**Six-axis industrial training arm**

**Who and why**
- Technical colleges teach robot programming, wiring and maintenance on a full-size industrial arm.
- Trainees crash it, unplug it and take it out of service far more often than a factory does.
- We need 300 a year.

**Performance**
- 6 kg payload at 1,451 mm reach, from the base axis to the wrist centre.
- The payload's centre may lie 100 mm in front of the tool face and 100 mm off its axis.
- Joint speeds, from the base outward: 140, 160, 170, 450, 375 and 550°/s.
- Travel on the floor: base ±150°; upper arm 100° forward and 75° back from upright; wrist bend ±115°.
- The arm holds its pose when power fails.

**Fits with**
- Tools: ISO 9409-1-40-4-M6.
- College pedestals: four M12 studs on a 300 mm square.
- Our open control bench: six 200 V three-phase servo drives of up to 1.5 kW, and 24 V at 5 A for holding the joints. The arm unplugs from it without tools.

**Size and place**
- At most 180 kg without its floor mounting, for a workshop crane.
- The floor mounting stays within a 1.2 m square bay. The concrete (C20/25) may be drilled.
- Dusty indoor workshop, 5 to 40 °C. No grease may drip.

**Teaching and hard use**
- The motors of the first four axes are in view and can be unplugged without removing a cover.
- If control fails, the first three axes stop mechanically at their ends. Spent parts are changed at the college.
- Joint positions survive unplugging.
- Staff can re-zero every axis without a measuring instrument.

**Maker**
- A robot builder with machining, sheet-metal, painting and assembly shops, and suppliers of mouldings, forgings, castings, extrusions, gears, electronics and catalogue drive parts.

The designer's answer:

**1. What each joint must carry**

I estimate 19 kg for the upper arm, 14 for the elbow, 6 for the forearm and 2 for the wrist. Stretched level, the shoulder holds 9.81 × (19 × 0.25 + 14 × 0.65 + 6 × 1.1 + 2 × 1.3 + 6 × 1.47) = 313 N m. The payload's centre can lie 224 mm from the wrist centre (200 ahead, 100 aside), so J4 and J5 hold 6 × 9.81 × 0.224 + 1 = 14 N m. J6 holds 6 × 9.81 × 0.1 = 5.9 N m.

| Axis | Holds, N m | Drive rated / peak, N m | Motor at full speed / its limit, rpm |
|---|---|---|---|
| J1 | none | 400 / 1,000 | 2,820 / 4,500 |
| J2 | 313 | 400 / 1,000 | 3,230 / 4,500 |
| J3 | 96 | 167 / 410 | 3,430 / 5,000 |
| J4 | 14 | 25 / 56 | 4,690 / 6,000 |
| J5 | 14 | 17 / 50 | 5,000 / 6,000 |
| J6 | 5.9 | 10 / 23 | 4,650 / 6,000 |

J6's motor speed includes the turn that J5 adds to its train. Every motor has a brake. The J2 brake holds 12 × 121 = 1,450 N m, and an emergency stop on it is the structure's worst load short of a crash into the end stops.

**2. A shoulder without a balancer**

A spring or counterweight would relieve J2, but 313 N m is already inside the drive's 400. I leave it out. J1 and J2 share one 1.5 kW motor type and one size of cycloidal reducer, ratio 121. J3 has a 750 W motor and the next smaller unit.

**3. The base motor on its axis, the cables around it**

A hollow reducer would let the 34 mm cable trunk rise through the middle. The 130 mm motor would then stand at least 65 + 17 = 82 mm off the axis, and its far side 147 mm out. On the axis it fits a cup that reaches 119 mm to the rear.

The price is a rolling cable loop. The trunk lies in a spring guard in a ring gallery about 47 mm wide. Its lower end is clipped to the base's pedestal, its upper end to a hanger under the turret, and a glide plate carries the upper leg.

**4. Wrist motors in the fork**

Both wrist motors could sit behind the elbow and drive through nested shafts. That fills the J4 bore with shafts and bearings and adds gearing at the wrist. In the fork, the motors weigh 2 × 0.68 kg about 0.51 m from J3, which costs only 7 N m there.

- J4's motor stands beside the axis and drives a hollow strain-wave unit through 32 and 40 teeth, so the wrist cables pass through the middle. Each gear's teeth are thinned by 0.08 mm: 0.16 / 25 / 50 = 0.00013 rad of play at the forearm.
- A ball bearing in the elbow's nose shares the forearm's moment with the reducer.
- J5 has a 1:1 belt and a strain-wave unit of ratio 80.
- J6 has a belt, a mitre pair and a unit of ratio 50.
- The fork's throat is sloped, so the nose clears it by about 4 mm at 130° of bend.

**5. Iron below, aluminium beyond the shoulder**

Base and turret are ductile iron, because their weight does not load J2. The links from the upper arm to the wrist fork are A356. For the upper arm I compared a welded steel box: 2.7 mm of steel weighs as much as 8 mm of aluminium, 21 kg/m², and the box still needs machined hubs welded in. The cast arm is 81 mm thick, and about 100 mm wide at its waist. The full 1,450 N m gives about 19 MPa there.

**6. Crashes and the floor**

- J1: a cast dog meets a 22 mm steel pin in a urethane sleeve. At 1,000 N m the pin sees 1,000 / 0.158 = 6.3 kN, or 6,300 × 47 / (π × 22³ / 32) = 283 MPa, and should spring back. A full-speed crash bends it at about 370 MPa × 22³ / 6 / 47 mm = 14 kN, and it is then changed.
- J2 and J3: cast dogs land flat on urethane blocks, two at each end of J2 and one at each end of J3. I estimate that J2's blocks take the stretched arm's 130 J in 13 mm. That peaks near 2 × 130 / 0.013 = 20 kN. The motor's spinning rotor adds roughly 60 J, which makes it 13 × √(190 / 130) = 16 mm and 24 kN, or 3,000 N m at a radius of 124 mm, and gives about 39 MPa at the arm's waist, where A356-T6 yields near 165. A motor that still drives at 1,000 N m adds 1,000 × 0.016 / 0.124 = 130 J, and the dog then strikes the blocks' screws, 17 mm in. So J2 needs longer or larger blocks before the impact is tested, and J3's need the same sum. J2's front abutment stands out from the shoulder's hub on a rib 34 mm deep at its root. If only half of the rib's 76 mm width carries the 24 kN, 32 mm out, it sees 24,000 × 32 / (38 × 34² / 6) = 105 MPa; ductile iron yields at 220 or more.
- The floor plate is 1,000 mm square and 20 mm thick, and must be anchored. An emergency stop on J2 pulls 1,450 / (2 × 0.406) = 1.8 kN on each of two anchors, and a crash into its blocks 3.7 kN. They are rated at 7 kN.

**7. Cables, positions and zero**

Two lever-locked plugs at the rear separate power from encoders. The arm's hose runs through the hollow upper arm and loops under the elbow. Cells in the connector box would hold the encoders' count only until a motor's encoder plug is pulled, because their supply passes through that plug. So every motor has a multi-turn encoder that keeps its count without a battery. It costs more, but needs no backup board, cells or hatch. At zero, a 6 mm pin passes two holes on J1, J3 and J4, and a 3 mm key two slots on J2, J5 and J6.

**Making, at 300 a year**

- Sand castings, then milled or turned: base, turret, upper arm, elbow housing, neck, fork and belt covers. They need draft, and 3 mm of stock on the main machined faces.
- Turned and milled bar: wrist body, nose, flanges, trunnion, pulleys and shafts. Bearing journals are ground on the mitre shafts.
- Laser-cut sheet and plate, bent where needed: floor plate, connector box, arm covers, brackets and gaskets.
- Hobbed and hardened: the J4 gear pair.
- Bought: motors, reducers, bearings, belts, mitre gears, seals, connectors, stop blocks and anchors.

**Assembly and service**

1. Screw the J1 reducer and trunk hanger under the turret. Lower it onto the base and screw the output from below.
2. Anchor the plate, bolt the base down, clip in the trunk and fit the connector box.
3. Fit the J1 motor, then the J2 reducer and motor.
4. Hang the upper arm on J2, then the elbow with its reducer on J3.
5. Slide the neck with the J4 reducer into the elbow. Add gears, plate and motor.
6. Build the wrist on the bench, tension its belts by the motor plates' slots, and screw it to the neck.
7. Connect the harness, meter in the grease, fit the covers and zero the axes.

Grease is renewed through nipples and outlet plugs. Air is left in each room for the grease to swell into.

**Check against the brief**

- Payload and reach: met on static torque; 180 + 620 + √(640² + 120²) = 1,451 mm.
- Speeds: met by motor speed. All but J1 run above the motors' rated 3,000 rpm, so heating over a work cycle is to be tested.
- Travel: met. Base ±170°, upper arm 102° forward and 85° back, wrist ±130°. The forward lean ends there on pedestals too, because the stop blocks must catch the arm before the elbow meets the floor.
- Holding without power: met; the tightest is J5, 0.32 × 80 = 26 N m against 14.
- Tool face, pedestal studs: met; four M6 on a 40 mm circle with a 25 mm recess and a 6 mm pin hole, and four 15 mm holes on a 300 mm square.
- Bench: met on power and plugs; largest motor 1.5 kW, brakes 3.0 A, plugs released by levers. **Open on the encoders**: whether the bench's drives can read the battery-free ones has to be checked.
- Mass: met on an estimate of 160 kg; to be weighed.
- Bay: met, 1.0 m square.
- Motors in view and unpluggable: met for J1 to J4. The J3 and J4 plugs need a small hex key.
- Mechanical stops: laid out for J1 to J3, but not met until J2's blocks are enlarged and J3's worked out; impacts are to be tested. Screws hold the pin and the blocks, so the college can change them. The pin lifts out past the turret's skirt with only 1 mm to spare, so drawing a bent one is to be tested too. Leaning forward, J2's dog lands at 105°. Blocks at 158° would leave more travel but serve only on a pedestal, because on the floor plate the elbow touches the floor at 123°. Even squeezed by 17 mm, down to their screws' heads, the blocks add only 17 / 124 rad = 8° and hold the arm at 113°.
- Positions kept: met, both when the arm is unplugged from the bench and when a motor's encoder plug is pulled, because the encoders need no supply to keep their count.
- Zeroing without instruments: met, by the 6 mm pin and the 3 mm key.
- Dust, temperature and grease tightness: to be tested, with the fill quantities.

J4 to J6 have no mechanical stops, so a control fault can twist the cables at J4 or drive the nose into the fork at J5. The brief asks for mechanical stops on the first three axes only, so J4 to J6 rely on the controller's limits. The trunk's life in its rolling loop is also still to be proved.

The stop blocks and the open check of the encoders against the bench's drives hold up the design's release.

design.py (build123d, millimetres) builds the pieces and their assembly, and ends with product, the parts list, where each made piece names the folder of its shop programs. Its other words: bodies: what moves as one, the first standing still; joins: how the copies of a body hold; joints: a tree, each at 0 in the pose drawn; couples: gears, screws, belts and cables; cables: drawn only; order: each copy with the way it comes from, and how far; show: about six seconds of the product at work; stands: false if it is held, hung or bolted down; mounted: what a wall, door or bench holds; yearly: how many are made in a year; spec: the ratings, loads, sizes and flows of such a product; drives: what moves each axis; tools: tool points with their payload; unit: two parts of one bought reducer or screw. Part 1 of 5:

FILE: design.py
"""Six-axis industrial training arm: 6 kg at 1,451 mm. Each link is drawn in its own frame: forward is -x, the upper arm's side is +y."""
import math
from collections import namedtuple
from functools import cache

from build123d import *


X, Y, Z, ORIGIN = Vector(1, 0, 0), Vector(0, 1, 0), Vector(0, 0, 1), Vector(0, 0, 0)

# ---------------------------------------------------------------- axes
J2_X, J2_Z = -180, 420  # the shoulder, from the middle of the mounting face
ARM_L, J4_Z, J5_X, FLANGE_X = 620, 120, -640, -100
J1_POSE, J2_POSE, J3_POSE = -8, 3.2, 0.5
J1_RANGE, J2_RANGE, J3_RANGE, J4_RANGE, J5_RANGE, J6_RANGE = (-170, 170), (-102, 85), (-80, 150), (-180, 180), (-130, 130), (-360, 360)
OVERRUN = 3

# ---------------------------------------------------------------- threads and fits
PITCH = {2: 0.4, 3: 0.5, 4: 0.7, 5: 0.8, 6: 1, 8: 1.25, 10: 1.5, 12: 1.75, 14: 2, 32: 1.5}
TAP_DRILL = {2: 1.6, 3: 2.5, 4: 3.3, 5: 4.2, 6: 5, 8: 6.8, 10: 8.5, 12: 10.2, 14: 12, 32: 30.5}
CLEARANCE = {2: 2.4, 3: 3.4, 4: 4.5, 5: 5.5, 6: 6.6, 8: 9, 10: 11, 12: 13.5, 14: 15.5}
HEAD = {2: 3.8, 3: 5.5, 4: 7, 5: 8.5, 6: 10, 8: 13, 10: 16, 12: 18, 14: 21}  # ISO 4762
BUTTON = {3: (5.7, 1.65), 4: (7.6, 2.2), 5: (9.5, 2.75), 6: (10.5, 3.3)}  # ISO 7380
SUNK_HEAD = {4: 8.96}  # ISO 10642
WASHER = {10: (20, 10.5, 2), 12: (24, 13, 2.5), 14: (28, 15, 2.5)}  # ISO 7089
CLINCH_SHANK, CLINCH_D = 5.4, 7.9  # self-clinching nut M4
DRILL_POINT, LEAD, SLIP, STOCK = 140, 0.5, 0.04, 3  # SLIP comes off a spigot's diameter; STOCK is the castings' allowance
EDGE, EDGE_TIP = 1, 1.5  # the chamfer where a cut face meets a cast or laser-cut outline, whose scatter it takes up, and the depth of the cutter's point
TURNED_EDGE = 0.3
REAM_STOCK, REAM_SHORT = 0.2, 0.5  # what the drill leaves for the reamer, and how far short of the drill's cone that stops
CORD, GROOVE_W, GROOVE_H = 2, 2.7, 1.5  # a face groove squeezes its O-ring by a quarter
ZERO_PIN, ZERO_KEY = 6, 3  # at zero, a gauge pin passes two holes on J1, J3 and J4, and a gauge key two slots on J2, J5 and J6

# ---------------------------------------------------------------- bought units, by their catalogues
Motor = namedtuple("Motor", "frame corner flange body length cap pilot pilot_h circle screw shaft shaft_l key sockets seams")
M130 = Motor(130, 170, 14, 188, 224, 82, 110, 6, 145, 8, 22, 57, 6, 0, (172,))
M80 = Motor(80, 104, 10, 132, 152, 68, 70, 3, 90, 5, 19, 35, 6, 110, ())
M60 = Motor(60, 80, 8, 123, 123, 0, 50, 3, 70, 5, 14, 30, 5, 91, (55, 115))
M40 = Motor(40, 54, 6, 100, 100, 0, 30, 2.5, 46, 4, 8, 20, 0, 76, ())
FLAT_PLUG_L, FLAT_PLUG_W, FLAT_PLUG_H, FLAT_PLUG_NOSE, FLAT_PLUG_GRIP, FLAT_PLUG_END = 28, 15, 11, 5, 7, 17  # on J3 and J4
SOCKET_BLOCK, RATING_PLATE, RATING_PLATE_AT = (34, 42, 4), (74, 38), -140
LEAD_D, LEAD_PITCH, LEAD_GROMMET = 4, 7, 1  # the wrist motors have two flying leads each, which lie in the body's flutes while it passes its window
INLINE_L, INLINE_W, INLINE_H, INLINE_PITCH, TIE_W, TIE_T, TIE_AT = 25, 10, 8, 10.1, 2.5, 1, 8  # their latched in-line connectors, mated, and the tie round the four
ENCODER_SOCKET, POWER_SOCKET, SOCKET_D = Vector(80, 0, -209), Vector(100, 0, -113), 22  # on the 130 motor
PLUG_REACH, PLUG_DROP = 62, 46
Cycloid = namedtuple("Cycloid", "d pilot flange_at flange length circle screw output out_circle out_screw sleeve gear seal seal_w o_ring sump dowel_r")
# The E series' output faces: pilot 135 with 6 x M14, and 105 with 6 x M10, each sealed at its rim. They are ordered with these even screw circles and one dowel hole
RV40 = Cycloid(190, 160, 22, 24, 76, 175, 8, 135, 90, 14, 35, 25, 55, 8, 131, 50, 56)
RV20 = Cycloid(145, 124, 20, 20, 65, 135, 6, 105, 64, 10, 30, 21, 47, 7, 100, 32, 42)
CASE_SCREWS, OUTPUT_SCREWS, OUTPUT_SEAT, OUTPUT_DOWEL, OUTPUT_DOWEL_L = 16, 6, 3, 8, 16
J1_GAP, J2_GAP, J3_GAP = 74, 40, 26  # from a motor's face to its reducer
BUFFER_W, BUFFER_H, BUFFER_L, BUFFER_GRIP, BUFFER_Y, ABUTMENT = 22, 20, 30, 8, 76.5, 20  # urethane blocks, pressed lengthwise against cast abutments
SHAFT_D, SHAFT_FLAT, BALL_D, BALL_W = 8, 3.5, 19, 6  # wrist shafts in bearings 698
MITRE_SEAL_D, MITRE_SEAL_W, MITRE_SEAL_AT, SEAL_SHOULDER = 16, 7, 35, 13  # a shaft seal stands between each pair of them
SUPPORT_BORE, SUPPORT_D, SUPPORT_W, SUPPORT_FLOAT = 50, 65, 7, 0.3  # bearing 6810, whose outer ring floats each way
NOSE_BALL_BORE, NOSE_BALL_D, NOSE_BALL_W = 80, 100, 10  # bearing 6816, which shares the forearm's moment with the J4 reducer
TRUNK_D, ARM_HOSE_D, TURRET_BUNDLE_D, WRIST_CABLE_D, CLIP_TAB, CLIP_T, EARTH_BOSS = 34, 25, 22, 13, 16, 2, 14  # each bundle is filled to three quarters
CUFF_L, CUFF_BORE = 24, 30  # the ends of the spring guard in which the trunk runs
GLAND_D, BEND_R, BEND_RISE, BEND_END, FITTING_L = 32, 32, 8, 26, 18  # the conduit elbow on the turret, and the grease hose's fittings

# ---------------------------------------------------------------- floor plate and base
PLATE, PLATE_T, PLATE_R = 1000, 20, 20
SPARE_HOLES, ANCHOR_AT, ANCHOR_HOLE = ((220, 125), (288, 135)), (245, 203), 14
ANCHOR_D, ANCHOR_HEAD, ANCHOR_L = 10, 21, 100  # countersunk concrete screws, flush with the plate
BASE_DOWEL_X, BASE_DOWEL, BASE_DOWEL_PROUD = (-139, 160), 10, 10  # one in a hole of the base, one in a slot
FOOT, FOOT_T, FOOT_WAIST, FOOT_PITCH, FOOT_HOLE, FOOT_SPOT = 182, 20, 146, 300, 15, 28
STUD_L, STUD_TOP = 70, 52  # all four feet are bolted
DRUM_R, DRUM_H, GALLERY_R, GALLERY_FLOOR = 141, 225, 131, 14
PEDESTAL_R, PEDESTAL_WALL, OUTPUT_WALL, SOLE_R, SOLE_RELIEF, CLAMP_CIRCLE = 82, 9, 20, 126, 5, 220
SUMP_DEPTH, J1_SUMP_DEPTH, J1_INLET_Z, GREASE_HOSE_Y = 3, 8, 113, 25  # a sump is cast in the middle of each reducer's seat
EARTH_AT, TRUNK_CLIP_R, TRUNK_CLIP_ANGLE, TRUNK_CLIP_Z = Vector(90, 0, 100), 92, -22, 64  # both are reached through the connector box's opening
GALLERY_MID, GLIDE_R, GLIDE_Z, GLIDE_T, GLIDE_ANGLE, GLIDE_ARC = 107, (87, 124), 152, 4, 22, 124  # the glide plate under the trunk's upper leg
GLIDE_SCREW_R, GLIDE_SCREW_STEP, GLIDE_LUG_W, GLIDE_LUG_H, RAMP_L, RAMP_ANGLE = 96, 48, 14, 16, 22, 25
NECK_X, NECK_Y, NECK_H, NECK_ROOM_Y, PAD_X, PAD_Y, PLINTH_Y, PLINTH_H = 184, 106, 184, 92, 117, 114, 113, 62
BOX_X, BOX_Y, BOX_Z, BOX_H, BOX_T, BOX_LIP = 268, 100, 100, 128, 2, 18
BOX_SCREW_Y, BOX_SCREW_Z = (-75, 0, 75), 73
BOX_SEAM, BOX_OPENING, GASKET_T, GASKET_SQUEEZE = 0.2, (172, 112), 1.5, 0.25
SOCKET_Y, SOCKET_CUT, SOCKET_SCREWS = 45, (36, 62), (32, 83)  # bulkhead housing, size 10B
BOX_EARTH_AT, BOX_STUD_L = Vector(BOX_X, -80, 130), 12
HOOD_SEAT, HOOD_TOP, HOOD_GLAND = 29, 105, 130
NAME_W, NAME_H, NAME_T, NAME_AT = 72, 100, 0.8, Vector(227, -BOX_Y, 109)
J1_STOP_R, J1_STOP_ANGLE, J1_STOP_Z, STOP_BOSS_D, STOP_BOSS_H = 158, 140, 170, 44, 52
STOP_PIN_D, STOP_PIN_SUNK, STOP_SLEEVE_D = 22, 40, 34
J1_ZERO_AT = Vector(135.5, 0, 0).rotate(Axis.Z, 45)

# ---------------------------------------------------------------- turret
SKIRT_Z, SKIRT_T, SKIRT_R, LOBE_X, LOBE_R = 228, 15, 146, 38, 138
J1_FACE, CUP_WALL, CUP_FRONT, CUP_FAR, CUP_R = 322, 13, -85, 84, 80
BOWL = (248, 88, -86), (265, 101, -93), (290, 114, -98), (320, 119, -100)  # height, rear, near side
RIM = (-136, 502), (-88, 474), (-50, 434), (-12, 402), (28, 377), (70, 359), (125, 348)
SHOULDER_R, SHOULDER_BORE, SHOULDER_NEAR, WEB_FAR, J2_FACE = 97, 89, -55, 66, 23
MOTOR_PAD_R, MOTOR_WALL, CUP_FLOOR = 32, 24, 320
TURRET_JOINT_Y, TURRET_DRAFT = 10, 1  # the walls are drafted both ways from here
DOG1_R, DOG1_W, DOG1_H, RIM_R, RIM_GAP = (144, 164), 16, 20, (130, 140), 0.8  # under the skirt: the J1 stop dog, and a ring that runs close over the drum
GLAND_R, GLAND_ANGLES, GLAND_Z = 113, (73, 107), 250  # the harness rises here
HANGER_ANGLE, HANGER_T, HANGER_W, HANGER_CLIP_Z, HANGER_ARM, HANGER_SCREWS = 34, 4, 24, 206, (102, 116, 49), (110, (24, 42))  # it clamps the trunk's moving end under the skirt
TIE_BOSS_X, TIE_BOSS_Z = (66, -62), 270
TAG_L, TAG_H, TAG_T, TAG_PITCH, TAG_AT = 78, 27, 2, 53, Vector(-19, -102, 356)
MARK_W, MARK_L, MARK_T, MARK_PITCH, MARK_AT = 32, 24, 1.5, 22, Vector(J2_X - 3, 55, 521)
J2_ZERO_X = 4  # from the shoulder's axis

# ---------------------------------------------------------------- upper arm
ARM_NEAR, ARM_FAR, ARM_WALL, ARM_EDGE, ARM_DRAFT = 89, 170, 8, 5, 1  # thickness
HUB2_R, HUB3_R = 102, 75
ARM_FRONT, ARM_REAR = ((-57, 50), (-14, 340), (-57, 590)), ((78, 30), (87, 260), (65, 610))
DOG2, DOG3 = (148, -4, 29, 19), (106, 155, 192, 19)  # radius, from and to in degrees, height
ARM_PAD, ARM_COVER_T = 2, 3
ARM_FEED = 8, 0, 4  # added inside the front wall at the points of its arc, so that it thickens toward the hubs that feed it
PORT2, PORT3, PORT_R, BUNG_D, ARM_EARTH_AT = (32, 180), (30, 480), 26, 20, Vector(32, 104, 166)

# ---------------------------------------------------------------- elbow
DISC_R, DISC_NEAR, DISC_FAR, J3_FACE, J3_PAD = 79, 24, 87, 13, 94
GEARBOX_R, GEARBOX_FRONT, GEARBOX_REAR, BULGE_R, NOSE_R, NOSE_X = 58, -199, -68, 38, 55, -222
BULKHEAD_X, BULKHEAD_T, NOSE_BORE, CHAMBER_D, PINION_ROOM = -122, 12, 97, 76, 50
BOSS_X, BOSS_Y, BOSS_D, BOSS_TOP = (-156, -82), 34, 22, 188
CLIP_AT, HOSE_D = Vector(-101, -66, 66), 28
ELBOW_WEB_NEAR, ELBOW_EARTH_AT = 50, Vector(-44, 50, 120)  # behind the J4 motor
ELBOW_JOINT_Y, ELBOW_DRAFT = 45, 1  # the web and the disc are drafted both ways from here
J3_ZERO_R, J3_ZERO_ANGLE, J4_ZERO_R = 88, 186, 63
MODULE, PINION_Z, GEAR_Z, BACKLASH, J4_MOTOR_ANGLE = 1.25, 32, 40, 0.08, 8
GEAR_X, GEAR_W, PINION_W, PINION_HUB, PINION_L = -96, 14, 16, 28, 27
J4_PLATE_T, TUBE_D, TUBE_NECK, TUBE_BORE, TUBE_L = 9, 20, 18, 16, 125
J4_D, J4_BODY, J4_PILOT, J4_CIRCLE, J4_CASE_CIRCLE, J4_SCREWS, J4_SHAFT, J4_BORE = 90, 70, 50, 82, 62, 12, 30, 21  # hollow strain wave unit, size 20
J4_CASE_L, J4_OUTPUT_L, J4_SHAFT_END, J4_SEAL_D, J4_SEAL_W = 26, 24, 50.5, 37, 4

# ---------------------------------------------------------------- forearm and wrist
NECK_ROOM_R, COLLAR_R, COLLAR_X, WAIST_R, WAIST_X, NECK_WALL = 41, 52, -223, 35.5, -362, 6
J4_FLANGE_T, J4_FLANGE_BORE, NECK_PILOT_D, NECK_CIRCLE, NECK_SCREWS, FOREARM_DOWEL, FOREARM_DOWEL_L = 18, 40, 48, 59, 8, 4, 12
NECK_FLAT_R, NECK_FLAT_X = 34, (-415, -388)
JOINT_X, JOINT_R, JOINT_T, JOINT_PILOT, JOINT_CIRCLE, JOINT_WAY = -432, 45, 12, 60, 81, 48
FORK_R, FORK_REAR, FORK_Y, EAR_Y = 46, -493, 50, 41  # widths
CROTCH, MOTOR_WINDOW, LEAD_NOTCH = ((-564, 22), (-549, 48)), (-558, -457, 22), (-503, -473, 35)
TRAY_X, TRAY_T, TRAY_RISE, TRAY_W, TRAY_END = -479, 1, 6, 26, 23  # the tray for the wrist motors' connectors, under the far belt cover
BRIDGE_X, BRIDGE_W, BRIDGE_SPAN, BRIDGE_SLOPE, BRIDGE_L, BRIDGE_PITCH = -511, 10, 45, 60, 74, 64  # it stands on a bridge over the J6 motor's plate
J5_MOTOR_X, J6_MOTOR_X, MOTOR_PLATE_T, MOTOR_PLATE_PITCH, TENSION = -485, -535, 4, 58, 2
MOTOR_EAR_W = 16  # the motor plate's ears stand clear of the belt cover's cast bosses
COVER_H, COVER_WALL, COVER_EDGE, COVER_SCREW_X, COVER_SCREW_Z, COVER_GRIP = 25, 3.5, 7, (-557, -495), 40.5, 9
PANEL_R, PANEL_T, PANEL_SCREW = 34, 2, 30
BELT_W, BELT_Y, PULLEY_Z, PULLEY_D, PULLEY_RIM, PULLEY_W, GROOVE_R, GROOVE_DEPTH = 9, 64, 20, 30.7, 36, 12, 1.7, 2.1  # HTD 5M
J5_D, J5_BODY, J5_CIRCLE, J5_OUTPUT, J5_OUT_CIRCLE, J5_OUT_Y, J5_FLANGE = 78, 64, 71, 44, 25, -27, 5  # strain wave unit, size 20
J6_D, J6_PILOT, J6_CIRCLE, J6_OUTPUT, J6_OUT_CIRCLE, J6_CASE_L, J6_OUT_X = 62, 48, 56, 40, 17, 22, -85  # strain wave unit, size 17
WRIST_R, WRIST_HUB, WRIST_Y, WRIST_BARREL, WRIST_X, WRIST_FLOOR, WRIST_NOSE_X, WRIST_NOSE_R = 39, 33, 30, -42, -60, -19, -91, 33
MITRE_Z, MITRE_MODULE, INNER_BALL, OUTER_BALL, SHAFT_ENDS, COLLAR_END = 25, 1, 24, 44, (9, 70), 58  # from the wrist centre
TRUNNION_D, TRUNNION_CIRCLE, CARTRIDGE_D, CARTRIDGE_RIM, CARTRIDGE_CIRCLE = 34, 41, 30, 46, 38
RETAINER_D, RETAINER_BORE, RETAINER_T, RETAINER_CIRCLE = 79, 61, 1.5, 72
FLANGE_D, FLANGE_T, FLANGE_RECESS, FLANGE_CIRCLE, FLANGE_PIN, FLANGE_HUB, FLANGE_SPIGOT = 50, 8.5, 25, 40, 6, 32, 10  # ISO 9409-1-40-4-M6
FLANGE_DOWEL, FLANGE_DOWEL_L, FLANGE_DOWEL_R, NOSE_RELIEF_D, NOSE_RELIEF = 3, 8, 10.5, 47, 3  # the relief clears the tips of a tool's screws

# ---------------------------------------------------------------- features that many pieces share
Holes = namedtuple("Holes", "at out d depth tap thread through fit sink", defaults=(False, 0))  # out: the way that the drill comes from
Bore = namedtuple("Bore", "at out d depth lead", defaults=(0,))
Slot = namedtuple("Slot", "at out d depth along length")  # length: between the centres of its ends
Groove = namedtuple("Groove", "at out d")  # for an O-ring in a face; d is its outer diameter


def drilled(at, out, d, depth, through=True):
    return Holes(at, out, d, depth, 0, 0, through)


def countersunk(at, out, d, depth, head):
    return Holes(at, out, d, depth, 0, 0, True, sink=head)


def reamed(at, out, d, depth, through=False):
    return Holes(at, out, d, depth, 0, 0, through, True)


def tapped(at, out, size, thread, through=False):
    return Holes(at, out, TAP_DRILL[size], thread if through else thread + 2 * PITCH[size], size, thread, through)


def deburred(row):
    """Holes that stay open get a chamfer at the mouth."""
    return row._replace(sink=(row.tap or row.d) + 2 * LEAD)


def place(at, out, x=None):
    """A place whose z points along out."""
    return Location(Plane(at, x_dir=x or (Y if abs(out.X) > 0.9 else X), z_dir=out))


def polar(r, angle):
    return r * math.cos(math.radians(angle)), r * math.sin(math.radians(angle))


def ring(centre, axis, count, circle, start=0):
    """Points on a bolt circle; the same points whichever way the axis points."""
    u, v = (Y, Z) if abs(axis.X) > 0.9 else (Z, X) if abs(axis.Y) > 0.9 else (X, Y)
    return [centre + u * a + v * b for a, b in (polar(circle / 2, start + 360 * k / count) for k in range(count))]


def about(centre, r, angle, y):
    """A point round a level axis, by its angle from straight up toward the rear."""
    z, x = polar(r, angle)
    return centre + Vector(x, y, z)


def corners(centre, u, v):
    return [centre + u * (a / 2) + v * (b / 2) for a in (-1, 1) for b in (-1, 1)]


def outline(*points):
    """A face through (x, y) or (x, y, corner radius)."""
    edges, marks = [], []
    if sum(a[0] * b[1] - a[1] * b[0] for a, b in zip(points, points[1:] + points[:1])) < 0:
        points = points[::-1]
    for before, here, after in zip(points[-1:] + points[:-1], points, points[1:] + points[:1]):
        p, r = Vector(*here[:2]), sum(here[2:])
        a, b = (Vector(*before[:2]) - p).normalized(), (Vector(*after[:2]) - p).normalized()
        half = math.radians(a.get_angle(b)) / 2
        marks.append((p + a * (r / math.tan(half)), p + (a + b).normalized() * (r / math.sin(half) - r), p + b * (r / math.tan(half))) if r else (p, None, p))
    for (start, middle, end), following in zip(marks, marks[1:] + marks[:1]):
        if middle is not None:
            edges.append(Edge.make_three_point_arc(start, middle, end))
        if (following[0] - end).length > 1e-6:
            edges.append(Edge.make_line(end, following[0]))
    return Face(Wire(edges))


def belted(a, ra, b, rb):
    """The face that a belt round two circles encloses."""
    a, b = Vector(*a), Vector(*b)
    u = (b - a).normalized()
    lean = (ra - rb) / (b - a).length
    left, right = (u * lean + Z.cross(u) * (side * math.sqrt(1 - lean**2)) for side in (1, -1))
    return Face(Wire([Edge.make_three_point_arc(a + left * ra, a - u * ra, a + right * ra), Edge.make_line(a + right * ra, b + right * rb),
                      Edge.make_three_point_arc(b + right * rb, b + u * rb, b + left * rb), Edge.make_line(b + left * rb, a + left * ra)]))


def side(y):
    """The plane for sketches in x and z, at that y; its normal is -y."""
    return Plane.XZ.offset(-y)


def turned(*profile, at=Location()):
    """A solid of revolution through (radius, z) or (radius, z, corner radius)."""
    return at * Solid.revolve(Plane.XZ * outline(*profile), 360, Axis.Z)


def rod(d, z0, z1, at=Location()):
    return turned((0, z0), (d / 2, z0), (d / 2, z1), (0, z1), at=at)


def cut(*rows):
    """Drills, taps, bores, slots and grooves the part that is being built."""
    tools = []
    for row in rows:
        r = row.d / 2
        if isinstance(row, Slot):
            tool = Solid.extrude(Pos(0, 0, STOCK) * belted((-row.length / 2, 0), r, (row.length / 2, 0), r), Z * (-row.depth - STOCK))
        elif isinstance(row, Groove):
            tool = turned((r, 0.5), (r, -GROOVE_H), (r - GROOVE_W, -GROOVE_H), (r - GROOVE_W, 0.5))
        else:
            profile = hole_profile(row)
            tool = turned((0, profile[0][1]), *profile)
        tools += [place(at, row.out, getattr(row, "along", None)) * tool for at in row.at]
    add(tools, mode=Mode.SUBTRACT)


def hole_profile(row):
    r, deep = row.d / 2, -row.depth
    if isinstance(row, Bore):
        return [(r + row.lead, STOCK), *[(r + row.lead, 0), (r, -row.lead)] * bool(row.lead), (r, deep), (0, deep)]
    wide = row.tap / 2 or r
    mouth = [(row.sink / 2 + 0.5, 0.5), (wide, wide - row.sink / 2)] if row.sink else [(wide, 0.5)]
    if row.through:
        return [*mouth, (wide, deep), (0, deep)]
    if row.tap:
        mouth = [*mouth, (wide, -row.thread), (r, -row.thread)]
    if row.fit:
        mouth, r, deep = [*mouth, (r, deep), (r - REAM_STOCK / 2, deep)], r - REAM_STOCK / 2, deep - REAM_SHORT
    return [*mouth, (r, deep), (0, deep - r / math.tan(math.radians(DRILL_POINT / 2)))]


def faces_at(part, at, out):
    """The flat faces that lie level with that point and look that way."""
    return part.faces().filter_by(GeomType.PLANE).filter_by(lambda f: f.normal_at().dot(out) > 0.9999 and abs((f.center() - at).dot(out)) < 0.001)


def break_edges(part, at, out):
    """Chamfers the outline of those faces."""
    chamfer([edge for face in faces_at(part, at, out) for edge in face.outer_wire().edges()], EDGE)


def sunk(row, depth, d):
    """The through holes under the floor of a counterbore or spot face."""
    return drilled([at - row.out * row.depth for at in row.at], row.out, d, depth)


def output_dowel(unit):
    return Vector(*polar(unit.dowel_r, 180 / OUTPUT_SCREWS), unit.length)


def output_seat(at, unit):
    """For the cycloidal output that stands at that place: pilot recess, the O-ring's groove at its rim, and a radial slot for its dowel."""
    face, dowel, out = (at * Pos(0, 0, unit.length)).position, (at * Pos(output_dowel(unit))).position, -at.z_axis.direction
    return [Bore([face + out * OUTPUT_SEAT], out, unit.output, OUTPUT_SEAT, LEAD), Groove([face], out, unit.output), Slot([dowel], out, OUTPUT_DOWEL, OUTPUT_DOWEL_L / 2 + 1, (dowel - face).normalized(), 2)]


def stop_seats(centre, *angles):
    """The faces of a joint's two abutments, a buffer's length behind the angles at which the dog lands: x outward from the axis, z toward the dog."""
    backs = [about(ORIGIN, 1, angle + 90 * way, 0) for angle, way in zip(angles, (1, -1))]
    return [place(centre + Y * BUFFER_Y + back * BUFFER_L, -back, about(ORIGIN, 1, angle, 0)) for angle, back in zip(angles, backs)]


def abutment(seat, inner, outer, y, root=ABUTMENT):
    points = [((seat * Pos(x, 0, z)).position, r) for x, z, r in ((inner, 0, 0), (outer, 0, 2), (outer, -ABUTMENT, 5), (inner, -root, 0))]
    return side(y) * outline(*[(p.X, p.Z, r) for p, r in points])


def buffer_taps(seat, radii):
    return tapped([(seat * Pos(r, 0, 0)).position for r in radii], seat.z_axis.direction, 5, 11.5)


def involute(teeth, module, backlash):
    """Radius and half angle of a tooth's flank, from root to tip."""
    pitch, inv = teeth * module / 2, lambda a: math.tan(a) - a
    base = pitch * math.cos(math.radians(20))
    half = (math.pi * module / 2 - backlash) / (2 * pitch) + inv(math.radians(20))
    return [(r, half - inv(math.acos(min(base / r, 1)))) for r in (pitch + module * k for k in (-1.25, -0.7, -0.1, 0.45, 1))]


def toothed(teeth, flank):
    """A gear's section, with a tooth on +x."""
    edges = []
    for k in range(teeth):
        up, down, following = ([Vector(*polar(r, 360 * n / teeth + way * math.degrees(a))) for r, a in flank] for n, way in ((k, -1), (k, 1), (k + 1, -1)))
        edges += [Edge.make_spline(up), Edge.make_line(up[-1], down[-1]), Edge.make_spline(down[::-1]), Edge.make_line(down[0], following[0])]
    return Face(Wire(edges))


# ================================================================ floor plate, base and connector box
FEET = corners(ORIGIN, X * FOOT_PITCH, Y * FOOT_PITCH)
PLATE_TAPS = deburred(tapped([p + Z * PLATE_T for p in FEET + [q for x, y in SPARE_HOLES for q in corners(ORIGIN, X * 2 * x, Y * 2 * y)]], Z, 12, PLATE_T, True))
# The robot runs only with the plate anchored to a concrete floor: a stop on the brakes gives up to 1,450 N m, which asks 1.2 kN of shear (J1) or 1.8 kN of pull (J2) of each anchor.
ANCHOR_HOLES = countersunk(corners(Z * PLATE_T, X * 2 * ANCHOR_AT[0], Y * 2 * ANCHOR_AT[1]), Z, ANCHOR_HOLE, PLATE_T, ANCHOR_HEAD)
PLATE_DOWEL_HOLES = reamed([Vector(x, 0, PLATE_T) for x in BASE_DOWEL_X], Z, BASE_DOWEL, PLATE_T, True)


def make_floor_plate():
    with BuildPart() as plate:
        with BuildSketch():
            RectangleRounded(PLATE, PLATE, PLATE_R)
        extrude(amount=PLATE_T)
        break_edges(plate, Z * PLATE_T, Z)
        cut(PLATE_TAPS, ANCHOR_HOLES, PLATE_DOWEL_HOLES)
    return plate.part


J1_OUTPUT, J1_OUTPUT_Z = place(Z * (J1_FACE - J1_GAP), -Z, Y), J1_FACE - J1_GAP - RV40.length
J1_SEAT = output_seat(J1_OUTPUT, RV40)
J1_SCREW_FACE = Bore([Z * (J1_OUTPUT_Z - OUTPUT_WALL - 2)], -Z, RV40.out_circle + HEAD[RV40.out_screw] + 4, 2)
J1_OUTPUT_HOLES = drilled(ring(Z * J1_OUTPUT_Z, Z, OUTPUT_SCREWS, RV40.out_circle, 30), Z, CLEARANCE[RV40.out_screw], OUTPUT_WALL)
J1_ZERO_HOLE = reamed([J1_ZERO_AT + Z * DRUM_H], Z, ZERO_PIN, 12)


def pad_at(way, z):
    return Vector(PAD_X, way * (PAD_Y - (z - FOOT_T) * math.tan(math.radians(1))), z)


# J1 is greased from outside: a hose leads from a nipple on the far pad, through the pedestal's wall, to the sump's floor
J1_INLET = tapped([pad_at(1, J1_INLET_Z)], Y, 6, pad_at(1, J1_INLET_Z).Y - NECK_ROOM_Y, True)
J1_SUMP_TAP = tapped([Z * (J1_OUTPUT_Z - OUTPUT_WALL)], -Z, 6, OUTPUT_WALL - J1_SUMP_DEPTH, True)
GREASE_HOSE_HOLE = drilled([Vector(PEDESTAL_R, GREASE_HOSE_Y, J1_INLET_Z)], X, 10, 2 * PEDESTAL_WALL)
EARTH_TAP = tapped([EARTH_AT], X, 5, 9)
TRUNK_CLIP_TAP = tapped([Vector(*polar(TRUNK_CLIP_R, TRUNK_CLIP_ANGLE), TRUNK_CLIP_Z)], X.rotate(Axis.Z, TRUNK_CLIP_ANGLE), 6, 11.5)
GLIDE_HOLES = countersunk([Vector(*polar(GLIDE_SCREW_R, k * GLIDE_SCREW_STEP), GLIDE_T) for k in (-1, 0, 1)], Z, CLEARANCE[4], GLIDE_T, SUNK_HEAD[4])
GLIDE_TAPS = tapped([Vector(p.X, p.Y, GLIDE_Z).rotate(Axis.Z, GLIDE_ANGLE) for p in GLIDE_HOLES.at], Z, 4, 9.5)
GLIDE_SPOTS = Bore([p + Z * 2 for p in GLIDE_TAPS.at], Z, 25, 2)
BASE_DOWEL_HOLE, BASE_DOWEL_SLOT = reamed([X * BASE_DOWEL_X[0]], -Z, BASE_DOWEL, BASE_DOWEL_PROUD + 1), Slot([X * BASE_DOWEL_X[1]], -Z, BASE_DOWEL, BASE_DOWEL_PROUD + 1, X, 3)
FOOT_SPOTS = Bore([p + Z * FOOT_T for p in FEET], Z, FOOT_SPOT, 1.5)
FOOT_HOLES = drilled(FEET, -Z, FOOT_HOLE, FOOT_T)
BOX_TAPS = tapped([Vector(NECK_X, y, BOX_Z + z) for y in BOX_SCREW_Y for z in (-BOX_SCREW_Z, BOX_SCREW_Z)], X, 5, 11)
CLAMP_HOLES = drilled(ring(Z * SOLE_RELIEF, Z, 4, CLAMP_CIRCLE), -Z, 8.5, GALLERY_FLOOR - SOLE_RELIEF)  # they hold the casting on the mill
J1_STOP_AT, J1_STOP_OUT = Vector(*polar(J1_STOP_R, J1_STOP_ANGLE), J1_STOP_Z), X.rotate(Axis.Z, J1_STOP_ANGLE)
J1_STOP_SPOT, J1_STOP_HOLE = Bore([J1_STOP_AT + Z * 2], Z, STOP_SLEEVE_D + 2, 2), reamed([J1_STOP_AT], Z, STOP_PIN_D, STOP_PIN_SUNK)
J1_STOP_TAP = tapped([J1_STOP_AT + J1_STOP_OUT * (STOP_BOSS_D / 2) - Z * (STOP_PIN_SUNK / 2)], J1_STOP_OUT, 6, (STOP_BOSS_D - STOP_PIN_D) / 2 + 1, True)
PAD_TAPS = [tapped([pad_at(way, z) for z in (66, 160)], Y * way, 8, 12) for way in (-1, 1)]  # for transport brackets
FRONT_LUG_X, FRONT_LUG_Y, FRONT_LUG_H = -154, 18, 80
FRONT_LUG_TAPS = tapped([Vector(FRONT_LUG_X + 8, z * math.tan(math.radians(2)) - FRONT_LUG_Y, z) for z in (40, 70)], -Y, 4, 8)  # for a label or a bracket


def stop_boss(z, more=0):
    return Plane.XY.offset(z) * belted(polar(J1_STOP_R, J1_STOP_ANGLE), STOP_BOSS_D / 2 + more, polar(J1_STOP_R - 45, J1_STOP_ANGLE), STOP_BOSS_D - 6 + more)


def base_outside(stock=0):
    with BuildPart() as base:
        lobe = [(-FOOT, FOOT, 30), (-FOOT + 68, FOOT, 30), (-FOOT + 110, FOOT_WAIST, 30)]
        front = [(-FOOT_WAIST, FOOT - 110, 30), (-FOOT, FOOT - 68, 30)]
        half = [*front, *lobe, *[(-x, y, r) for x, y, r in lobe[::-1]]]
        extrude(Plane.XY.offset(-stock) * outline(*half, *[(x, -y, r) for x, y, r in half[::-1]]), FOOT_T + stock, taper=2)
        fillet(base.edges().group_by(Axis.Z)[-1], 3)
        top = DRUM_H + stock
        add(turned((0, 5), (DRUM_R + 3, 5), (DRUM_R + 3, FOOT_T + 0.5), (DRUM_R, FOOT_T + 4, 6), (DRUM_R - (top - FOOT_T) * math.tan(math.radians(1)), top), (0, top)))
        rear = NECK_X + stock / 2  # the connector box's face
        extrude(Plane.XY.offset(-stock) * outline((60, -NECK_Y), (rear + 4, -NECK_Y), (rear + 4, NECK_Y), (60, NECK_Y)), NECK_H + stock, taper=1)
        fillet(base.edges().filter_by(Axis.X).filter_by_position(Axis.Z, NECK_H - 1, NECK_H + 1), 6)
        with BuildPart():
            plinth = extrude(Plane.XY.offset(-stock) * outline((PAD_X, -PLINTH_Y), (rear + 3, -PLINTH_Y), (rear + 3, PLINTH_Y), (PAD_X, PLINTH_Y)), PLINTH_H + stock, taper=1)
            fillet(plinth.edges().group_by(Axis.Z)[-1].filter_by(Axis.X), 6)
        extrude(Plane.XY.offset(FOOT_T - 1) * outline((PAD_X - 15, -PAD_Y, 6), (PAD_X + 15, -PAD_Y, 6), (PAD_X + 15, PAD_Y, 6), (PAD_X - 15, PAD_Y, 6)), 158, taper=1)
        extrude(Plane.XY.offset(-stock) * outline((FRONT_LUG_X, -FRONT_LUG_Y, 4), (-130, -FRONT_LUG_Y), (-130, FRONT_LUG_Y), (FRONT_LUG_X, FRONT_LUG_Y, 4)), FRONT_LUG_H + stock, taper=2)
        extrude(stop_boss(J1_STOP_Z - STOP_BOSS_H, 0.5), STOP_BOSS_H + 2, taper=1)
        add(turned((0, NECK_H - 2), (7.4, NECK_H - 2), (6.4, top), (0, top), at=Pos(J1_ZERO_AT)))
        if not stock:
            split(bisect_by=Plane.YZ.offset(NECK_X), keep=Keep.BOTTOM)
    return base.part


def base_rooms(past=1):
    """The harness's gallery with its way to the box, and the hollow under the pedestal."""
    seat, sump, under = J1_SEAT[0].at[0].Z + (STOCK if past > 1 else 0), J1_OUTPUT_Z - J1_SUMP_DEPTH, J1_SCREW_FACE.at[0].Z
    with BuildPart() as rooms:
        add(turned((PEDESTAL_R + 4, GALLERY_FLOOR, 6), (GALLERY_R + 2, GALLERY_FLOOR, 6), (GALLERY_R - 1, DRUM_H + 0.5), (GALLERY_R - 1, DRUM_H + past), (0, DRUM_H + past), (0, sump), (RV40.sump / 2, sump, 2), (RV40.sump / 2 + 1, seat), (PEDESTAL_R, seat)))
        extrude(Plane.YZ.offset(92) * outline((-NECK_ROOM_Y, 26, 8), (NECK_ROOM_Y, 26, 8), (NECK_ROOM_Y, NECK_H - 18, 8), (-NECK_ROOM_Y, NECK_H - 18, 8)), NECK_X - 18 - 92)
        with BuildSketch(Plane.YZ.offset(NECK_X - 20)):
            with Locations((0, BOX_Z)):
                RectangleRounded(*BOX_OPENING, 12)
        extrude(amount=20 + past)
        add(rod(EARTH_BOSS, -12, 0, place(EARTH_AT, X)), mode=Mode.SUBTRACT)
        add(rod(CLIP_TAB, -14, 0, place(TRUNK_CLIP_TAP.at[0], TRUNK_CLIP_TAP.out)), mode=Mode.SUBTRACT)
        for p in GLIDE_SPOTS.at:  # the glide plate's lugs
            extrude(Plane.XY.offset(p.Z) * belted((p.X, p.Y), GLIDE_LUG_W / 2, (0.7 * p.X, 0.7 * p.Y), GLIDE_LUG_W / 2 + 1), GLIDE_LUG_H, dir=-Z, mode=Mode.SUBTRACT)
        add(turned((0, -past), (SOLE_R, -past), (SOLE_R, SOLE_RELIEF, 3), (PEDESTAL_R + 4 - PEDESTAL_WALL, SOLE_RELIEF, 4), (PEDESTAL_R - PEDESTAL_WALL, under, 8), (0, under)))
    return rooms.part


def make_base():
    with BuildPart() as base:
        add(base_outside())
        add(base_rooms(), mode=Mode.SUBTRACT)
        break_edges(base, X * NECK_X, X)
        cut(*J1_SEAT, J1_SCREW_FACE, J1_OUTPUT_HOLES, J1_ZERO_HOLE, J1_INLET, J1_SUMP_TAP, GREASE_HOSE_HOLE, EARTH_TAP, TRUNK_CLIP_TAP, FOOT_SPOTS, FOOT_HOLES, CLAMP_HOLES, BOX_TAPS)
        cut(BASE_DOWEL_HOLE, BASE_DOWEL_SLOT, J1_STOP_SPOT, J1_STOP_HOLE, J1_STOP_TAP, FRONT_LUG_TAPS, *PAD_TAPS, GLIDE_SPOTS, GLIDE_TAPS)
    return base.part


def glide_deck():
    a, b = ([polar(r, k * GLIDE_ARC / 2) for k in (-1, 0, 1)] for r in GLIDE_R)
    return Face(Wire([Edge.make_three_point_arc(*b), Edge.make_line(b[2], a[2]), Edge.make_three_point_arc(*a[::-1]), Edge.make_line(a[0], b[0])]))


def make_glide_plate():
    """The trunk's upper leg slides on it, over that part of the gallery which the rolling loop never enters."""
    t, (inner, outer) = GLIDE_T, GLIDE_R
    with BuildPart() as plate:
        with BuildSketch(Plane.XZ.rotated((0, 0, -GLIDE_ARC / 2))) as end:
            with Locations((inner, 0)):
                Rectangle(outer - inner, t, align=Align.MIN)
        fold = Axis(Z * -t, X.rotate(Axis.Z, -GLIDE_ARC / 2))
        revolve(axis=fold, revolution_arc=RAMP_ANGLE)
        extrude(end.sketch.rotate(fold, RAMP_ANGLE), RAMP_L)
        mirror(about=Plane.XZ)
        extrude(glide_deck(), t)
        cut(GLIDE_HOLES)
    return plate.part


STOP_SLEEVE_L = DRUM_H - J1_STOP_Z
STOP_PIN_L, STOP_PIN_R = STOP_PIN_SUNK + STOP_SLEEVE_L, (STOP_PIN_D - SLIP) / 2
STOP_PIN_OUTSIDE = [(STOP_PIN_R - 1, STOP_PIN_L), (STOP_PIN_R, STOP_PIN_L - 1), (STOP_PIN_R, 1), (STOP_PIN_R - 1, 0)]


def make_stop_pin():
    """Left soft: it springs back from J1's peak torque, but bends at 14 kN and takes an overrun at full speed in 10 mm, after which it is renewed."""
    with BuildPart() as pin:
        add(turned((0, STOP_PIN_L), *STOP_PIN_OUTSIDE, (0, 0)))
    return pin.part


BOX_FOOT = NECK_X + GASKET_T - GASKET_SQUEEZE
SOCKETS = [Vector(BOX_X, y, BOX_Z) for y in (-SOCKET_Y, SOCKET_Y)]
SOCKET_HOLES = drilled([p for at in SOCKETS for p in corners(at, Y * SOCKET_SCREWS[0], Z * SOCKET_SCREWS[1])], X, CLINCH_SHANK, BOX_T)
BOX_STUD_HOLE = drilled([BOX_EARTH_AT], X, 5, BOX_T)
BOX_HOLES = drilled([p + X * (BOX_FOOT - NECK_X + BOX_T) for p in BOX_TAPS.at], X, CLEARANCE[5], BOX_T)


def make_connector_box():
    # The cheeks lap over the top and bottom walls. The four corners are welded tight, reliefs included, and ground flush; the beads are not drawn
    t, h, inner, bent = BOX_T, BOX_H / 2, BOX_X - BOX_T, BOX_X - 2 * BOX_T
    lip = [(BOX_FOOT + t, h, t), (BOX_FOOT + t, h + BOX_LIP, 0), (BOX_FOOT, h + BOX_LIP, 0), (BOX_FOOT, h - t, 2 * t)]
    hat = [(BOX_X, h, 2 * t), *lip, (inner, h - t, t)]
    cheek = [(BOX_X, BOX_Y, 2 * t), (BOX_FOOT, BOX_Y, 0), (BOX_FOOT, BOX_Y - t, 0), (inner, BOX_Y - t, t)]
    with BuildPart() as box:
        extrude(side(0) * outline(*[(x, BOX_Z + z, r) for x, z, r in hat], *[(x, BOX_Z - z, r) for x, z, r in hat[::-1]]), BOX_Y - 2 * t, both=True)
        extrude(Plane.XY.offset(BOX_Z) * outline(*cheek, *[(x, -y, r) for x, y, r in cheek[::-1]]), h - 2 * t, both=True)
        for way in (1, -1):
            extrude(side(0) * outline(*[(x, BOX_Z + way * z, r) for x, z, r in [(bent, h, 0), *lip, (bent, h - t, 0)]]), BOX_Y - t - BOX_SEAM, both=True)
            extrude(Plane.XY.offset(BOX_Z) * outline((bent, way * BOX_Y), (BOX_FOOT, way * BOX_Y), (BOX_FOOT, way * (BOX_Y - t)), (bent, way * (BOX_Y - t))), h, both=True)
        with BuildSketch(Plane.YZ.offset(inner)):
            with Locations([(p.Y, p.Z) for p in SOCKETS]):
                RectangleRounded(*SOCKET_CUT, 3)
        extrude(amount=t, mode=Mode.SUBTRACT)
        cut(SOCKET_HOLES, BOX_STUD_HOLE, BOX_HOLES)
    return box.part


def make_box_gasket():
    with BuildPart() as gasket:
        with BuildSketch():
            RectangleRounded(2 * BOX_Y + 2, BOX_H + 2 * BOX_LIP - 2, 6)
            RectangleRounded(*BOX_OPENING, 12, mode=Mode.SUBTRACT)
            with Locations([(p.Y, p.Z - BOX_Z) for p in BOX_TAPS.at]):
                Circle(BOX_HOLES.d / 2, mode=Mode.SUBTRACT)
        extrude(amount=GASKET_T)
    return gasket.part


def make_name_plate():
    with BuildPart() as plate:
        with BuildSketch():
            RectangleRounded(NAME_W, NAME_H, 2)
        extrude(amount=NAME_T)
    return plate.part


# ================================================================ turret
J2 = Vector(J2_X, 0, J2_Z)
J1_CASE_Z, J2_CASE_Y, J3_CASE_Y = J1_FACE - J1_GAP - RV40.flange_at, J2_FACE + J2_GAP + RV40.flange_at, J3_FACE + J3_GAP + RV20.flange_at


def motor_seat(at, out, motor, unit, wall):
    """Pilot recess, oil seal's bore, the way for the input gear, and four threads."""
    recess = motor.pilot_h + 1
    return [Bore([at], out, motor.pilot, recess, LEAD), Bore([at - out * recess], out, unit.seal, unit.seal_w + 2, LEAD),
            Bore([at - out * wall], -out, unit.seal - 9, wall + STOCK), tapped(ring(at, out, 4, motor.circle, 45), out, motor.screw, 2 * motor.screw)]


def case_seat(at, out, unit):
    """Pilot bore and threads for a cycloidal reducer's case."""
    return [Bore([at], out, unit.pilot, unit.flange_at + 2, 1), tapped(ring(at, out, CASE_SCREWS, unit.circle, 180 / CASE_SCREWS), out, unit.screw, 2 * unit.screw + 2 * (unit.screw < 8))]


J1_MOTOR_SEAT = motor_seat(Z * J1_FACE, Z, M130, RV40, MOTOR_WALL)
J2_MOTOR_FACE = Bore([J2 + Y * (J2_FACE - STOCK)], -Y, M130.corner + 4, STOCK)
J2_MOTOR_SEAT = motor_seat(J2 + Y * J2_FACE, -Y, M130, RV40, MOTOR_WALL)
J1_CASE_SEAT, J2_CASE_SEAT = case_seat(Z * J1_CASE_Z, -Z, RV40), case_seat(J2 + Y * J2_CASE_Y, Y, RV40)
J2_CASE_FACE = Bore([J2 + Y * (J2_CASE_Y + STOCK)], Y, 2 * SHOULDER_R + 2, STOCK)
GLAND_SPOTS = Bore([Vector(*polar(GLAND_R, a), GLAND_Z + 2) for a in GLAND_ANGLES], Z, GLAND_D + 10, 2)
GLAND_TAPS = tapped([Vector(p.X, p.Y, J1_CASE_Z) for p in GLAND_SPOTS.at], -Z, GLAND_D, GLAND_Z - J1_CASE_Z, True)
HANGER_TAPS = tapped([Vector(HANGER_SCREWS[0], y, SKIRT_Z) for y in HANGER_SCREWS[1]], Z, 5, HANGER_T, True)
HANGER_CLIP_TAP = tapped([Vector(GALLERY_MID + TRUNK_D / 2 - CLIP_T + HANGER_T, 0, HANGER_CLIP_Z)], X, 6, HANGER_T, True)
HANGER_SPOTS = Bore([p.rotate(Axis.Z, HANGER_ANGLE) + Z * SKIRT_T for p in HANGER_TAPS.at], Z, 10, 2)
HANGER_HOLES = sunk(HANGER_SPOTS, SKIRT_T - HANGER_SPOTS.depth, CLEARANCE[5])
TURRET_ZERO_HOLE = reamed([J1_ZERO_AT + Z * (DRUM_H + RIM_GAP)], -Z, ZERO_PIN, SKIRT_Z + SKIRT_T - DRUM_H - RIM_GAP, True)
J2_STOPS = stop_seats(J2, DOG2[2] + J2_RANGE[1] + OVERRUN, DOG2[1] + J2_RANGE[0] - OVERRUN)
J2_BUFFER_R = [DOG2[0] - 2 - BUFFER_W * k for k in (0.5, 1.5)]  # two side by side take the stretched arm's 130 J in 13 mm
J2_STOP_TAPS = [buffer_taps(seat, J2_BUFFER_R) for seat in J2_STOPS]
TAG_TAPS = tapped([TAG_AT + X * x for x in (-TAG_PITCH / 2, TAG_PITCH / 2)], -Y, 6, CUP_WALL + 2, True)
MARK_TAPS = tapped([MARK_AT + X * x for x in (-MARK_PITCH / 2, MARK_PITCH / 2)], Z, 3, 6)
J1_OUTLET_SPOT = Bore([Vector(80, 0, CUP_FLOOR)], Z, 16, 2)
J1_OUTLET, J2_GREASE = tapped([J1_OUTLET_SPOT.at[0] - Z * 2], Z, 10, MOTOR_WALL - 4, True), Holes([MARK_AT + X * 27], Z, TAP_DRILL[6], 36, 6, 9, False)
TIE_TAPS = deburred(tapped([Vector(x, y + 4 * (x < 0), TIE_BOSS_Z) for x in TIE_BOSS_X for y in (-122, -108)], Z, 5, 10))  # spare, for a tool's cable

SKIRT_TAPS = tapped([Vector(x, y, SKIRT_Z + SKIRT_T) for x, y in ((130, -52), (154, -42))], Z, 4, 9.5)  # for a tool's cable clips
TOOLING_TAPS = tapped([Vector(*polar(124, a), SKIRT_Z + SKIRT_T) for a in (30, 128, 268)], Z, 8, SKIRT_T, True)  # they hold the casting on the mill, and are then plugged


def cup_plan(z, rear, near):
    return Plane.XY.offset(z) * outline((-118, SHOULDER_NEAR + 1.5), (-91, SHOULDER_NEAR + 1.5, 26), (-66, near, 22), (rear, near, CUP_R), (rear, CUP_FAR, CUP_R), (-84, CUP_FAR, 14), (-100, 55), (-118, 55))


def motor_pad(more=0):
    h = M130.frame / 2 + more
    return Plane.XY.offset(CUP_FLOOR) * outline(*[(a * h, b * h, MOTOR_PAD_R + more) for a, b in ((1, 1), (-1, 1), (-1, -1), (1, -1))])


def cup_room(height=200):
    _, rear, near = BOWL[-1]
    x, far, r = rear - CUP_WALL, CUP_FAR - CUP_WALL, CUP_R - CUP_WALL
    with BuildPart() as room:
        extrude(Plane.XY.offset(CUP_FLOOR) * outline((CUP_FRONT, -48, 20), (-60, near + CUP_WALL, 8), (x, near + CUP_WALL, r), (x, far, r), (CUP_FRONT, far, 16)), height, taper=-TURRET_DRAFT)
    return room.part


def j1_grease_room(past=1):
    with BuildPart() as room:
        add(rod(148, J1_CASE_Z - past, 252))
        loft([Face(Wire.make_circle(r, Plane((x, y, z)))) for x, y, z, r in ((0, 0, 252, 74), (13, -7, J1_FACE - MOTOR_WALL, 78))])
    return room.part


def turret_body(stock=0):
    _, rear, near = BOWL[-1]
    slope, top = math.tan(math.radians(TURRET_DRAFT)), BUFFER_Y + BUFFER_H / 2
    with BuildPart() as turret:
        loft([cup_plan(*row) for row in BOWL])
        extrude(cup_plan(*BOWL[-1]), 200)
        web = side(TURRET_JOINT_Y) * outline((-135, SKIRT_Z + 8), (-169, 268, 40), (-175, 345), (-151, 520), (CUP_FRONT + 2, 520), (CUP_FRONT + 2, SKIRT_Z + 8))
        for y in (WEB_FAR, SHOULDER_NEAR):
            extrude(web, TURRET_JOINT_Y - y, taper=TURRET_DRAFT)
        add(cup_room(), mode=Mode.SUBTRACT)
        extrude(motor_pad(), J1_FACE + stock - CUP_FLOOR)
        with BuildSketch(side(120)):  # the rim sweeps down from the shoulder
            with BuildLine():
                Spline(*RIM)
                Polyline(RIM[-1], (RIM[-1][0], 540), (-180, 540), (-180, RIM[0][1]), RIM[0])
            make_face()
        extrude(amount=240, mode=Mode.SUBTRACT)
        rim = turret.faces().filter_by(GeomType.EXTRUSION).sort_by(SortBy.AREA)[-1]
        fillet(rim.edges().filter_by(lambda e: e.center().X > -50), 3)
        extrude(side(WEB_FAR) * outline((-120, 323), (-54, 323, 8), (-18, 350, 12), (-18, 520), (-120, 520)), -30, mode=Mode.SUBTRACT)  # the upper arm's dog passes here
        far = J2_CASE_Y + stock
        add(turned((0, SHOULDER_NEAR - 1), (SHOULDER_R, SHOULDER_NEAR - 1, 4), (SHOULDER_R + slope * (J2_CASE_Y - TURRET_JOINT_Y), TURRET_JOINT_Y), (SHOULDER_R, J2_CASE_Y), *[(SHOULDER_R, far)] * bool(stock), (0, far), at=place(J2, Y)))
        pocket = outline((-155, 311, 8), (-151, 272, 20), (-134, 255, 8), (-91, 259, 8), (-81, 303, 8), (-127, 326, 12))
        extrude(side(WEB_FAR) * pocket, WEB_FAR - SHOULDER_NEAR - 12, taper=TURRET_DRAFT, mode=Mode.SUBTRACT)
        rear_stop, front_stop = abutment(J2_STOPS[0], 80, DOG2[0], WEB_FAR), abutment(J2_STOPS[1], 60, DOG2[0], WEB_FAR, 42)
        for face in (rear_stop, front_stop):
            extrude(face, WEB_FAR - top)
        extrude(front_stop, WEB_FAR - TURRET_JOINT_Y, taper=-TURRET_DRAFT)  # the front one stands out from the hub on a rib, which deepens toward its root
        extrude(Plane.XY.offset(SKIRT_Z) * belted((0, 0), SKIRT_R, (LOBE_X, 0), LOBE_R), SKIRT_T)
        fillet(turret.edges().filter_by_position(Axis.Z, SKIRT_Z + SKIRT_T - 0.1, SKIRT_Z + SKIRT_T + 0.1).filter_by(lambda e: math.hypot(e.position_at(0.5).X, e.position_at(0.5).Y) > SKIRT_R - 0.5), 2)
        add(turned((0, J1_CASE_Z - stock), (RV40.d / 2 + 1, J1_CASE_Z - stock), (RV40.d / 2 + 1, 250, 2), (80, 256), (0, 256)))
        add(turned((RIM_R[0], DRUM_H + RIM_GAP - stock), (RIM_R[1], DRUM_H + RIM_GAP - stock), (RIM_R[1], SKIRT_Z + 1), (RIM_R[0], SKIRT_Z + 1)))
        with BuildSketch(Plane.XY.offset(SKIRT_Z)):  # the J1 stop dog
            with PolarLocations(sum(DOG1_R) / 2, 1, J1_STOP_ANGLE - 180):
                RectangleRounded(DOG1_R[1] - DOG1_R[0], DOG1_W, 2)
        extrude(amount=-DOG1_H, taper=2)
        extrude(Plane.XY.offset(SKIRT_Z + 5) * outline((75, -24), (166, -24, 8), (166, 26, 8), (75, 26)), 58, taper=6)  # the horn
        for x, tap in zip(TIE_BOSS_X, TIE_TAPS.at[::2]):
            extrude(Plane.XY.offset(SKIRT_Z + 5) * outline((x - 15, tap.Y - 9, 5), (x + 15, tap.Y - 9, 5), (x + 15, -60), (x - 15, -60)), TIE_BOSS_Z - SKIRT_Z - 5, taper=3)
        extrude(Plane.XY.offset(SKIRT_Z + 5) * outline((-58, 60), (58, 60), (57, 132, 24), (-57, 132, 24)), GLAND_SPOTS.at[0].Z - SKIRT_Z - 5, taper=2)  # the glands' pad
        with BuildSketch(side(near + 2)):
            with Locations((TAG_AT.X, TAG_AT.Z)):
                SlotOverall(TAG_L, TAG_H)
        extrude(amount=near + 2 - TAG_AT.Y + stock)
        with BuildSketch(Plane.XY.offset(MARK_AT.Z + stock)):
            with Locations((MARK_AT.X + 9, MARK_AT.Y)):
                RectangleRounded(MARK_W + 22, MARK_L + 2, 4)
        extrude(amount=-14 - stock)
        floor = J2_FACE - STOCK
        add(turned((0, SHOULDER_NEAR - 20), (SHOULDER_BORE + 20 * slope, SHOULDER_NEAR - 20), (SHOULDER_BORE - slope * (floor - SHOULDER_NEAR), floor), (0, floor), at=place(J2, Y)), mode=Mode.SUBTRACT)
        add(turned((0, J2_FACE + MOTOR_WALL), (73, J2_FACE + MOTOR_WALL, 5), (74, top + STOCK), (0, top + STOCK), at=place(J2, Y)), mode=Mode.SUBTRACT)  # the J2 grease room
        add(j1_grease_room(stock + 1), mode=Mode.SUBTRACT)
    return turret.part


def make_turret():
    with BuildPart() as turret:
        add(turret_body())
        break_edges(turret, MARK_AT, Z)
        cut(J2_MOTOR_FACE, J2_CASE_FACE, GLAND_SPOTS, J1_OUTLET_SPOT, HANGER_SPOTS, HANGER_HOLES)
        cut(*J1_MOTOR_SEAT, *J2_MOTOR_SEAT, *J1_CASE_SEAT, *J2_CASE_SEAT, GLAND_TAPS, TURRET_ZERO_HOLE, *J2_STOP_TAPS, TAG_TAPS, MARK_TAPS, J1_OUTLET, J2_GREASE, TIE_TAPS, SKIRT_TAPS, TOOLING_TAPS)
    return turret.part


HANGER_BEND_X, HANGER_FOOT = HANGER_CLIP_TAP.at[0].X - 2 * HANGER_T, HANGER_CLIP_Z - 9


def hanger_flange():
    (inner, outer, end), h = HANGER_ARM, HANGER_W / 2
    return outline((inner, -h, 3), (HANGER_BEND_X, -h), (HANGER_BEND_X, h), (outer, h, 1), (outer, end, 6), (inner, end, 6))


def make_trunk_hanger():
    t, x, z = HANGER_T, HANGER_BEND_X, SKIRT_Z
    with BuildPart() as hanger:
        extrude(Plane.XY.offset(z - t) * hanger_flange(), t)
        extrude(side(0) * outline((x, z), (x + 2 * t, z, 2 * t), (x + 2 * t, HANGER_FOOT), (x + t, HANGER_FOOT), (x + t, z - t, t), (x, z - t)), HANGER_W / 2, both=True)
        cut(HANGER_TAPS, HANGER_CLIP_TAP)
    return hanger.part


def make_turret_plate():
    with BuildPart() as plate:
        with BuildSketch():
            SlotOverall(TAG_L, TAG_H)
            with GridLocations(TAG_PITCH, 0, 2, 1):
                Circle(CLEARANCE[6] / 2, mode=Mode.SUBTRACT)
        extrude(amount=TAG_T)
    return plate.part


def make_zero_mark():
    with BuildPart() as mark:
        with BuildSketch():
            RectangleRounded(MARK_W, MARK_L, 2)
            with Locations((J2_X + J2_ZERO_X - MARK_AT.X, MARK_L / 2)):
                Rectangle(ZERO_KEY, 12, mode=Mode.SUBTRACT)
            with GridLocations(MARK_PITCH, 0, 2, 1):
                Circle(CLEARANCE[3] / 2, mode=Mode.SUBTRACT)
        extrude(amount=MARK_T)
    return mark.part


# ================================================================ upper arm
J3 = Z * ARM_L
ARM_MID, ARM_FACE = (ARM_NEAR + ARM_FAR) / 2, ARM_FAR + ARM_PAD
J2_OUTPUT_Y, J3_OUTPUT_Y = J2_FACE + J2_GAP + RV40.length, J3_FACE + J3_GAP + RV20.length
J2_WALL, J3_WALL, POCKET2_R, POCKET3_R = 15, 16, 80, 53
J2_OUTPUT, J3_OUTPUT = place(Y * (J2_FACE + J2_GAP), Y, -Z), place(J3 + Y * (J3_FACE + J3_GAP), Y, -Z)
J2_SEAT, J3_SEAT = output_seat(J2_OUTPUT, RV40), output_seat(J3_OUTPUT, RV20)
ARM_NEAR_BORES = [Bore([Y * ARM_NEAR], -Y, RV40.d + 2, 30), Bore([Y * (ARM_NEAR + 30)], -Y, RV40.pilot + 4, J2_OUTPUT_Y - OUTPUT_SEAT - ARM_NEAR - 30), Bore([J3 + Y * ARM_NEAR], -Y, RV20.pilot + 4, J3_OUTPUT_Y - OUTPUT_SEAT - ARM_NEAR)]
J2_ZERO_SLOT = Slot([Vector(J2_ZERO_X, ARM_NEAR - DOG2[3], (SHOULDER_R + DOG2[0]) / 2 + 2)], -Y, ZERO_KEY, 2, Z, DOG2[0] - SHOULDER_R)
ARM_ZERO_HOLE = reamed([about(J3, J3_ZERO_R, J3_ZERO_ANGLE, ARM_NEAR - DOG3[3])], -Y, ZERO_PIN, 12)
POCKET_FLOORS = Y * (J2_OUTPUT_Y + J2_WALL + 2), J3 + Y * (J3_OUTPUT_Y + J3_WALL + 2)
ARM_SPOTS = [Bore(ring(floor, Y, OUTPUT_SCREWS, unit.out_circle), Y, WASHER[unit.out_screw][0] + 2, 2) for floor, unit in zip(POCKET_FLOORS, (RV40, RV20))]
J2_OUTPUT_HOLES, J3_OUTPUT_HOLES = sunk(ARM_SPOTS[0], J2_WALL, CLEARANCE[RV40.out_screw]), sunk(ARM_SPOTS[1], J3_WALL, CLEARANCE[RV20.out_screw])
ARM_DRAINS = [tapped([floor], Y, 10, wall + 2 - SUMP_DEPTH, True) for floor, wall in zip(POCKET_FLOORS, (J2_WALL, J3_WALL))]
ARM_EARTH_TAP = tapped([ARM_EARTH_AT], Y, 5, 8.5)
PORTS = [Vector(x, ARM_FACE, z) for x, z in (PORT2, PORT3)]
SHOULDER_COVER_TAPS = tapped([about(ORIGIN, POCKET2_R + 7, a, ARM_FACE) for a in (70, 150, 230, 310)] + [about(PORTS[0], PORT_R + 7, a, 0) for a in (-50, 70)], Y, 4, 6)
ELBOW_COVER_TAPS = tapped([about(J3, POCKET3_R + 7, a, ARM_FACE) for a in (-130, -50, 30, 110)] + [about(PORTS[1], PORT_R + 7, a, 0) for a in (110, 230)], Y, 4, 6)
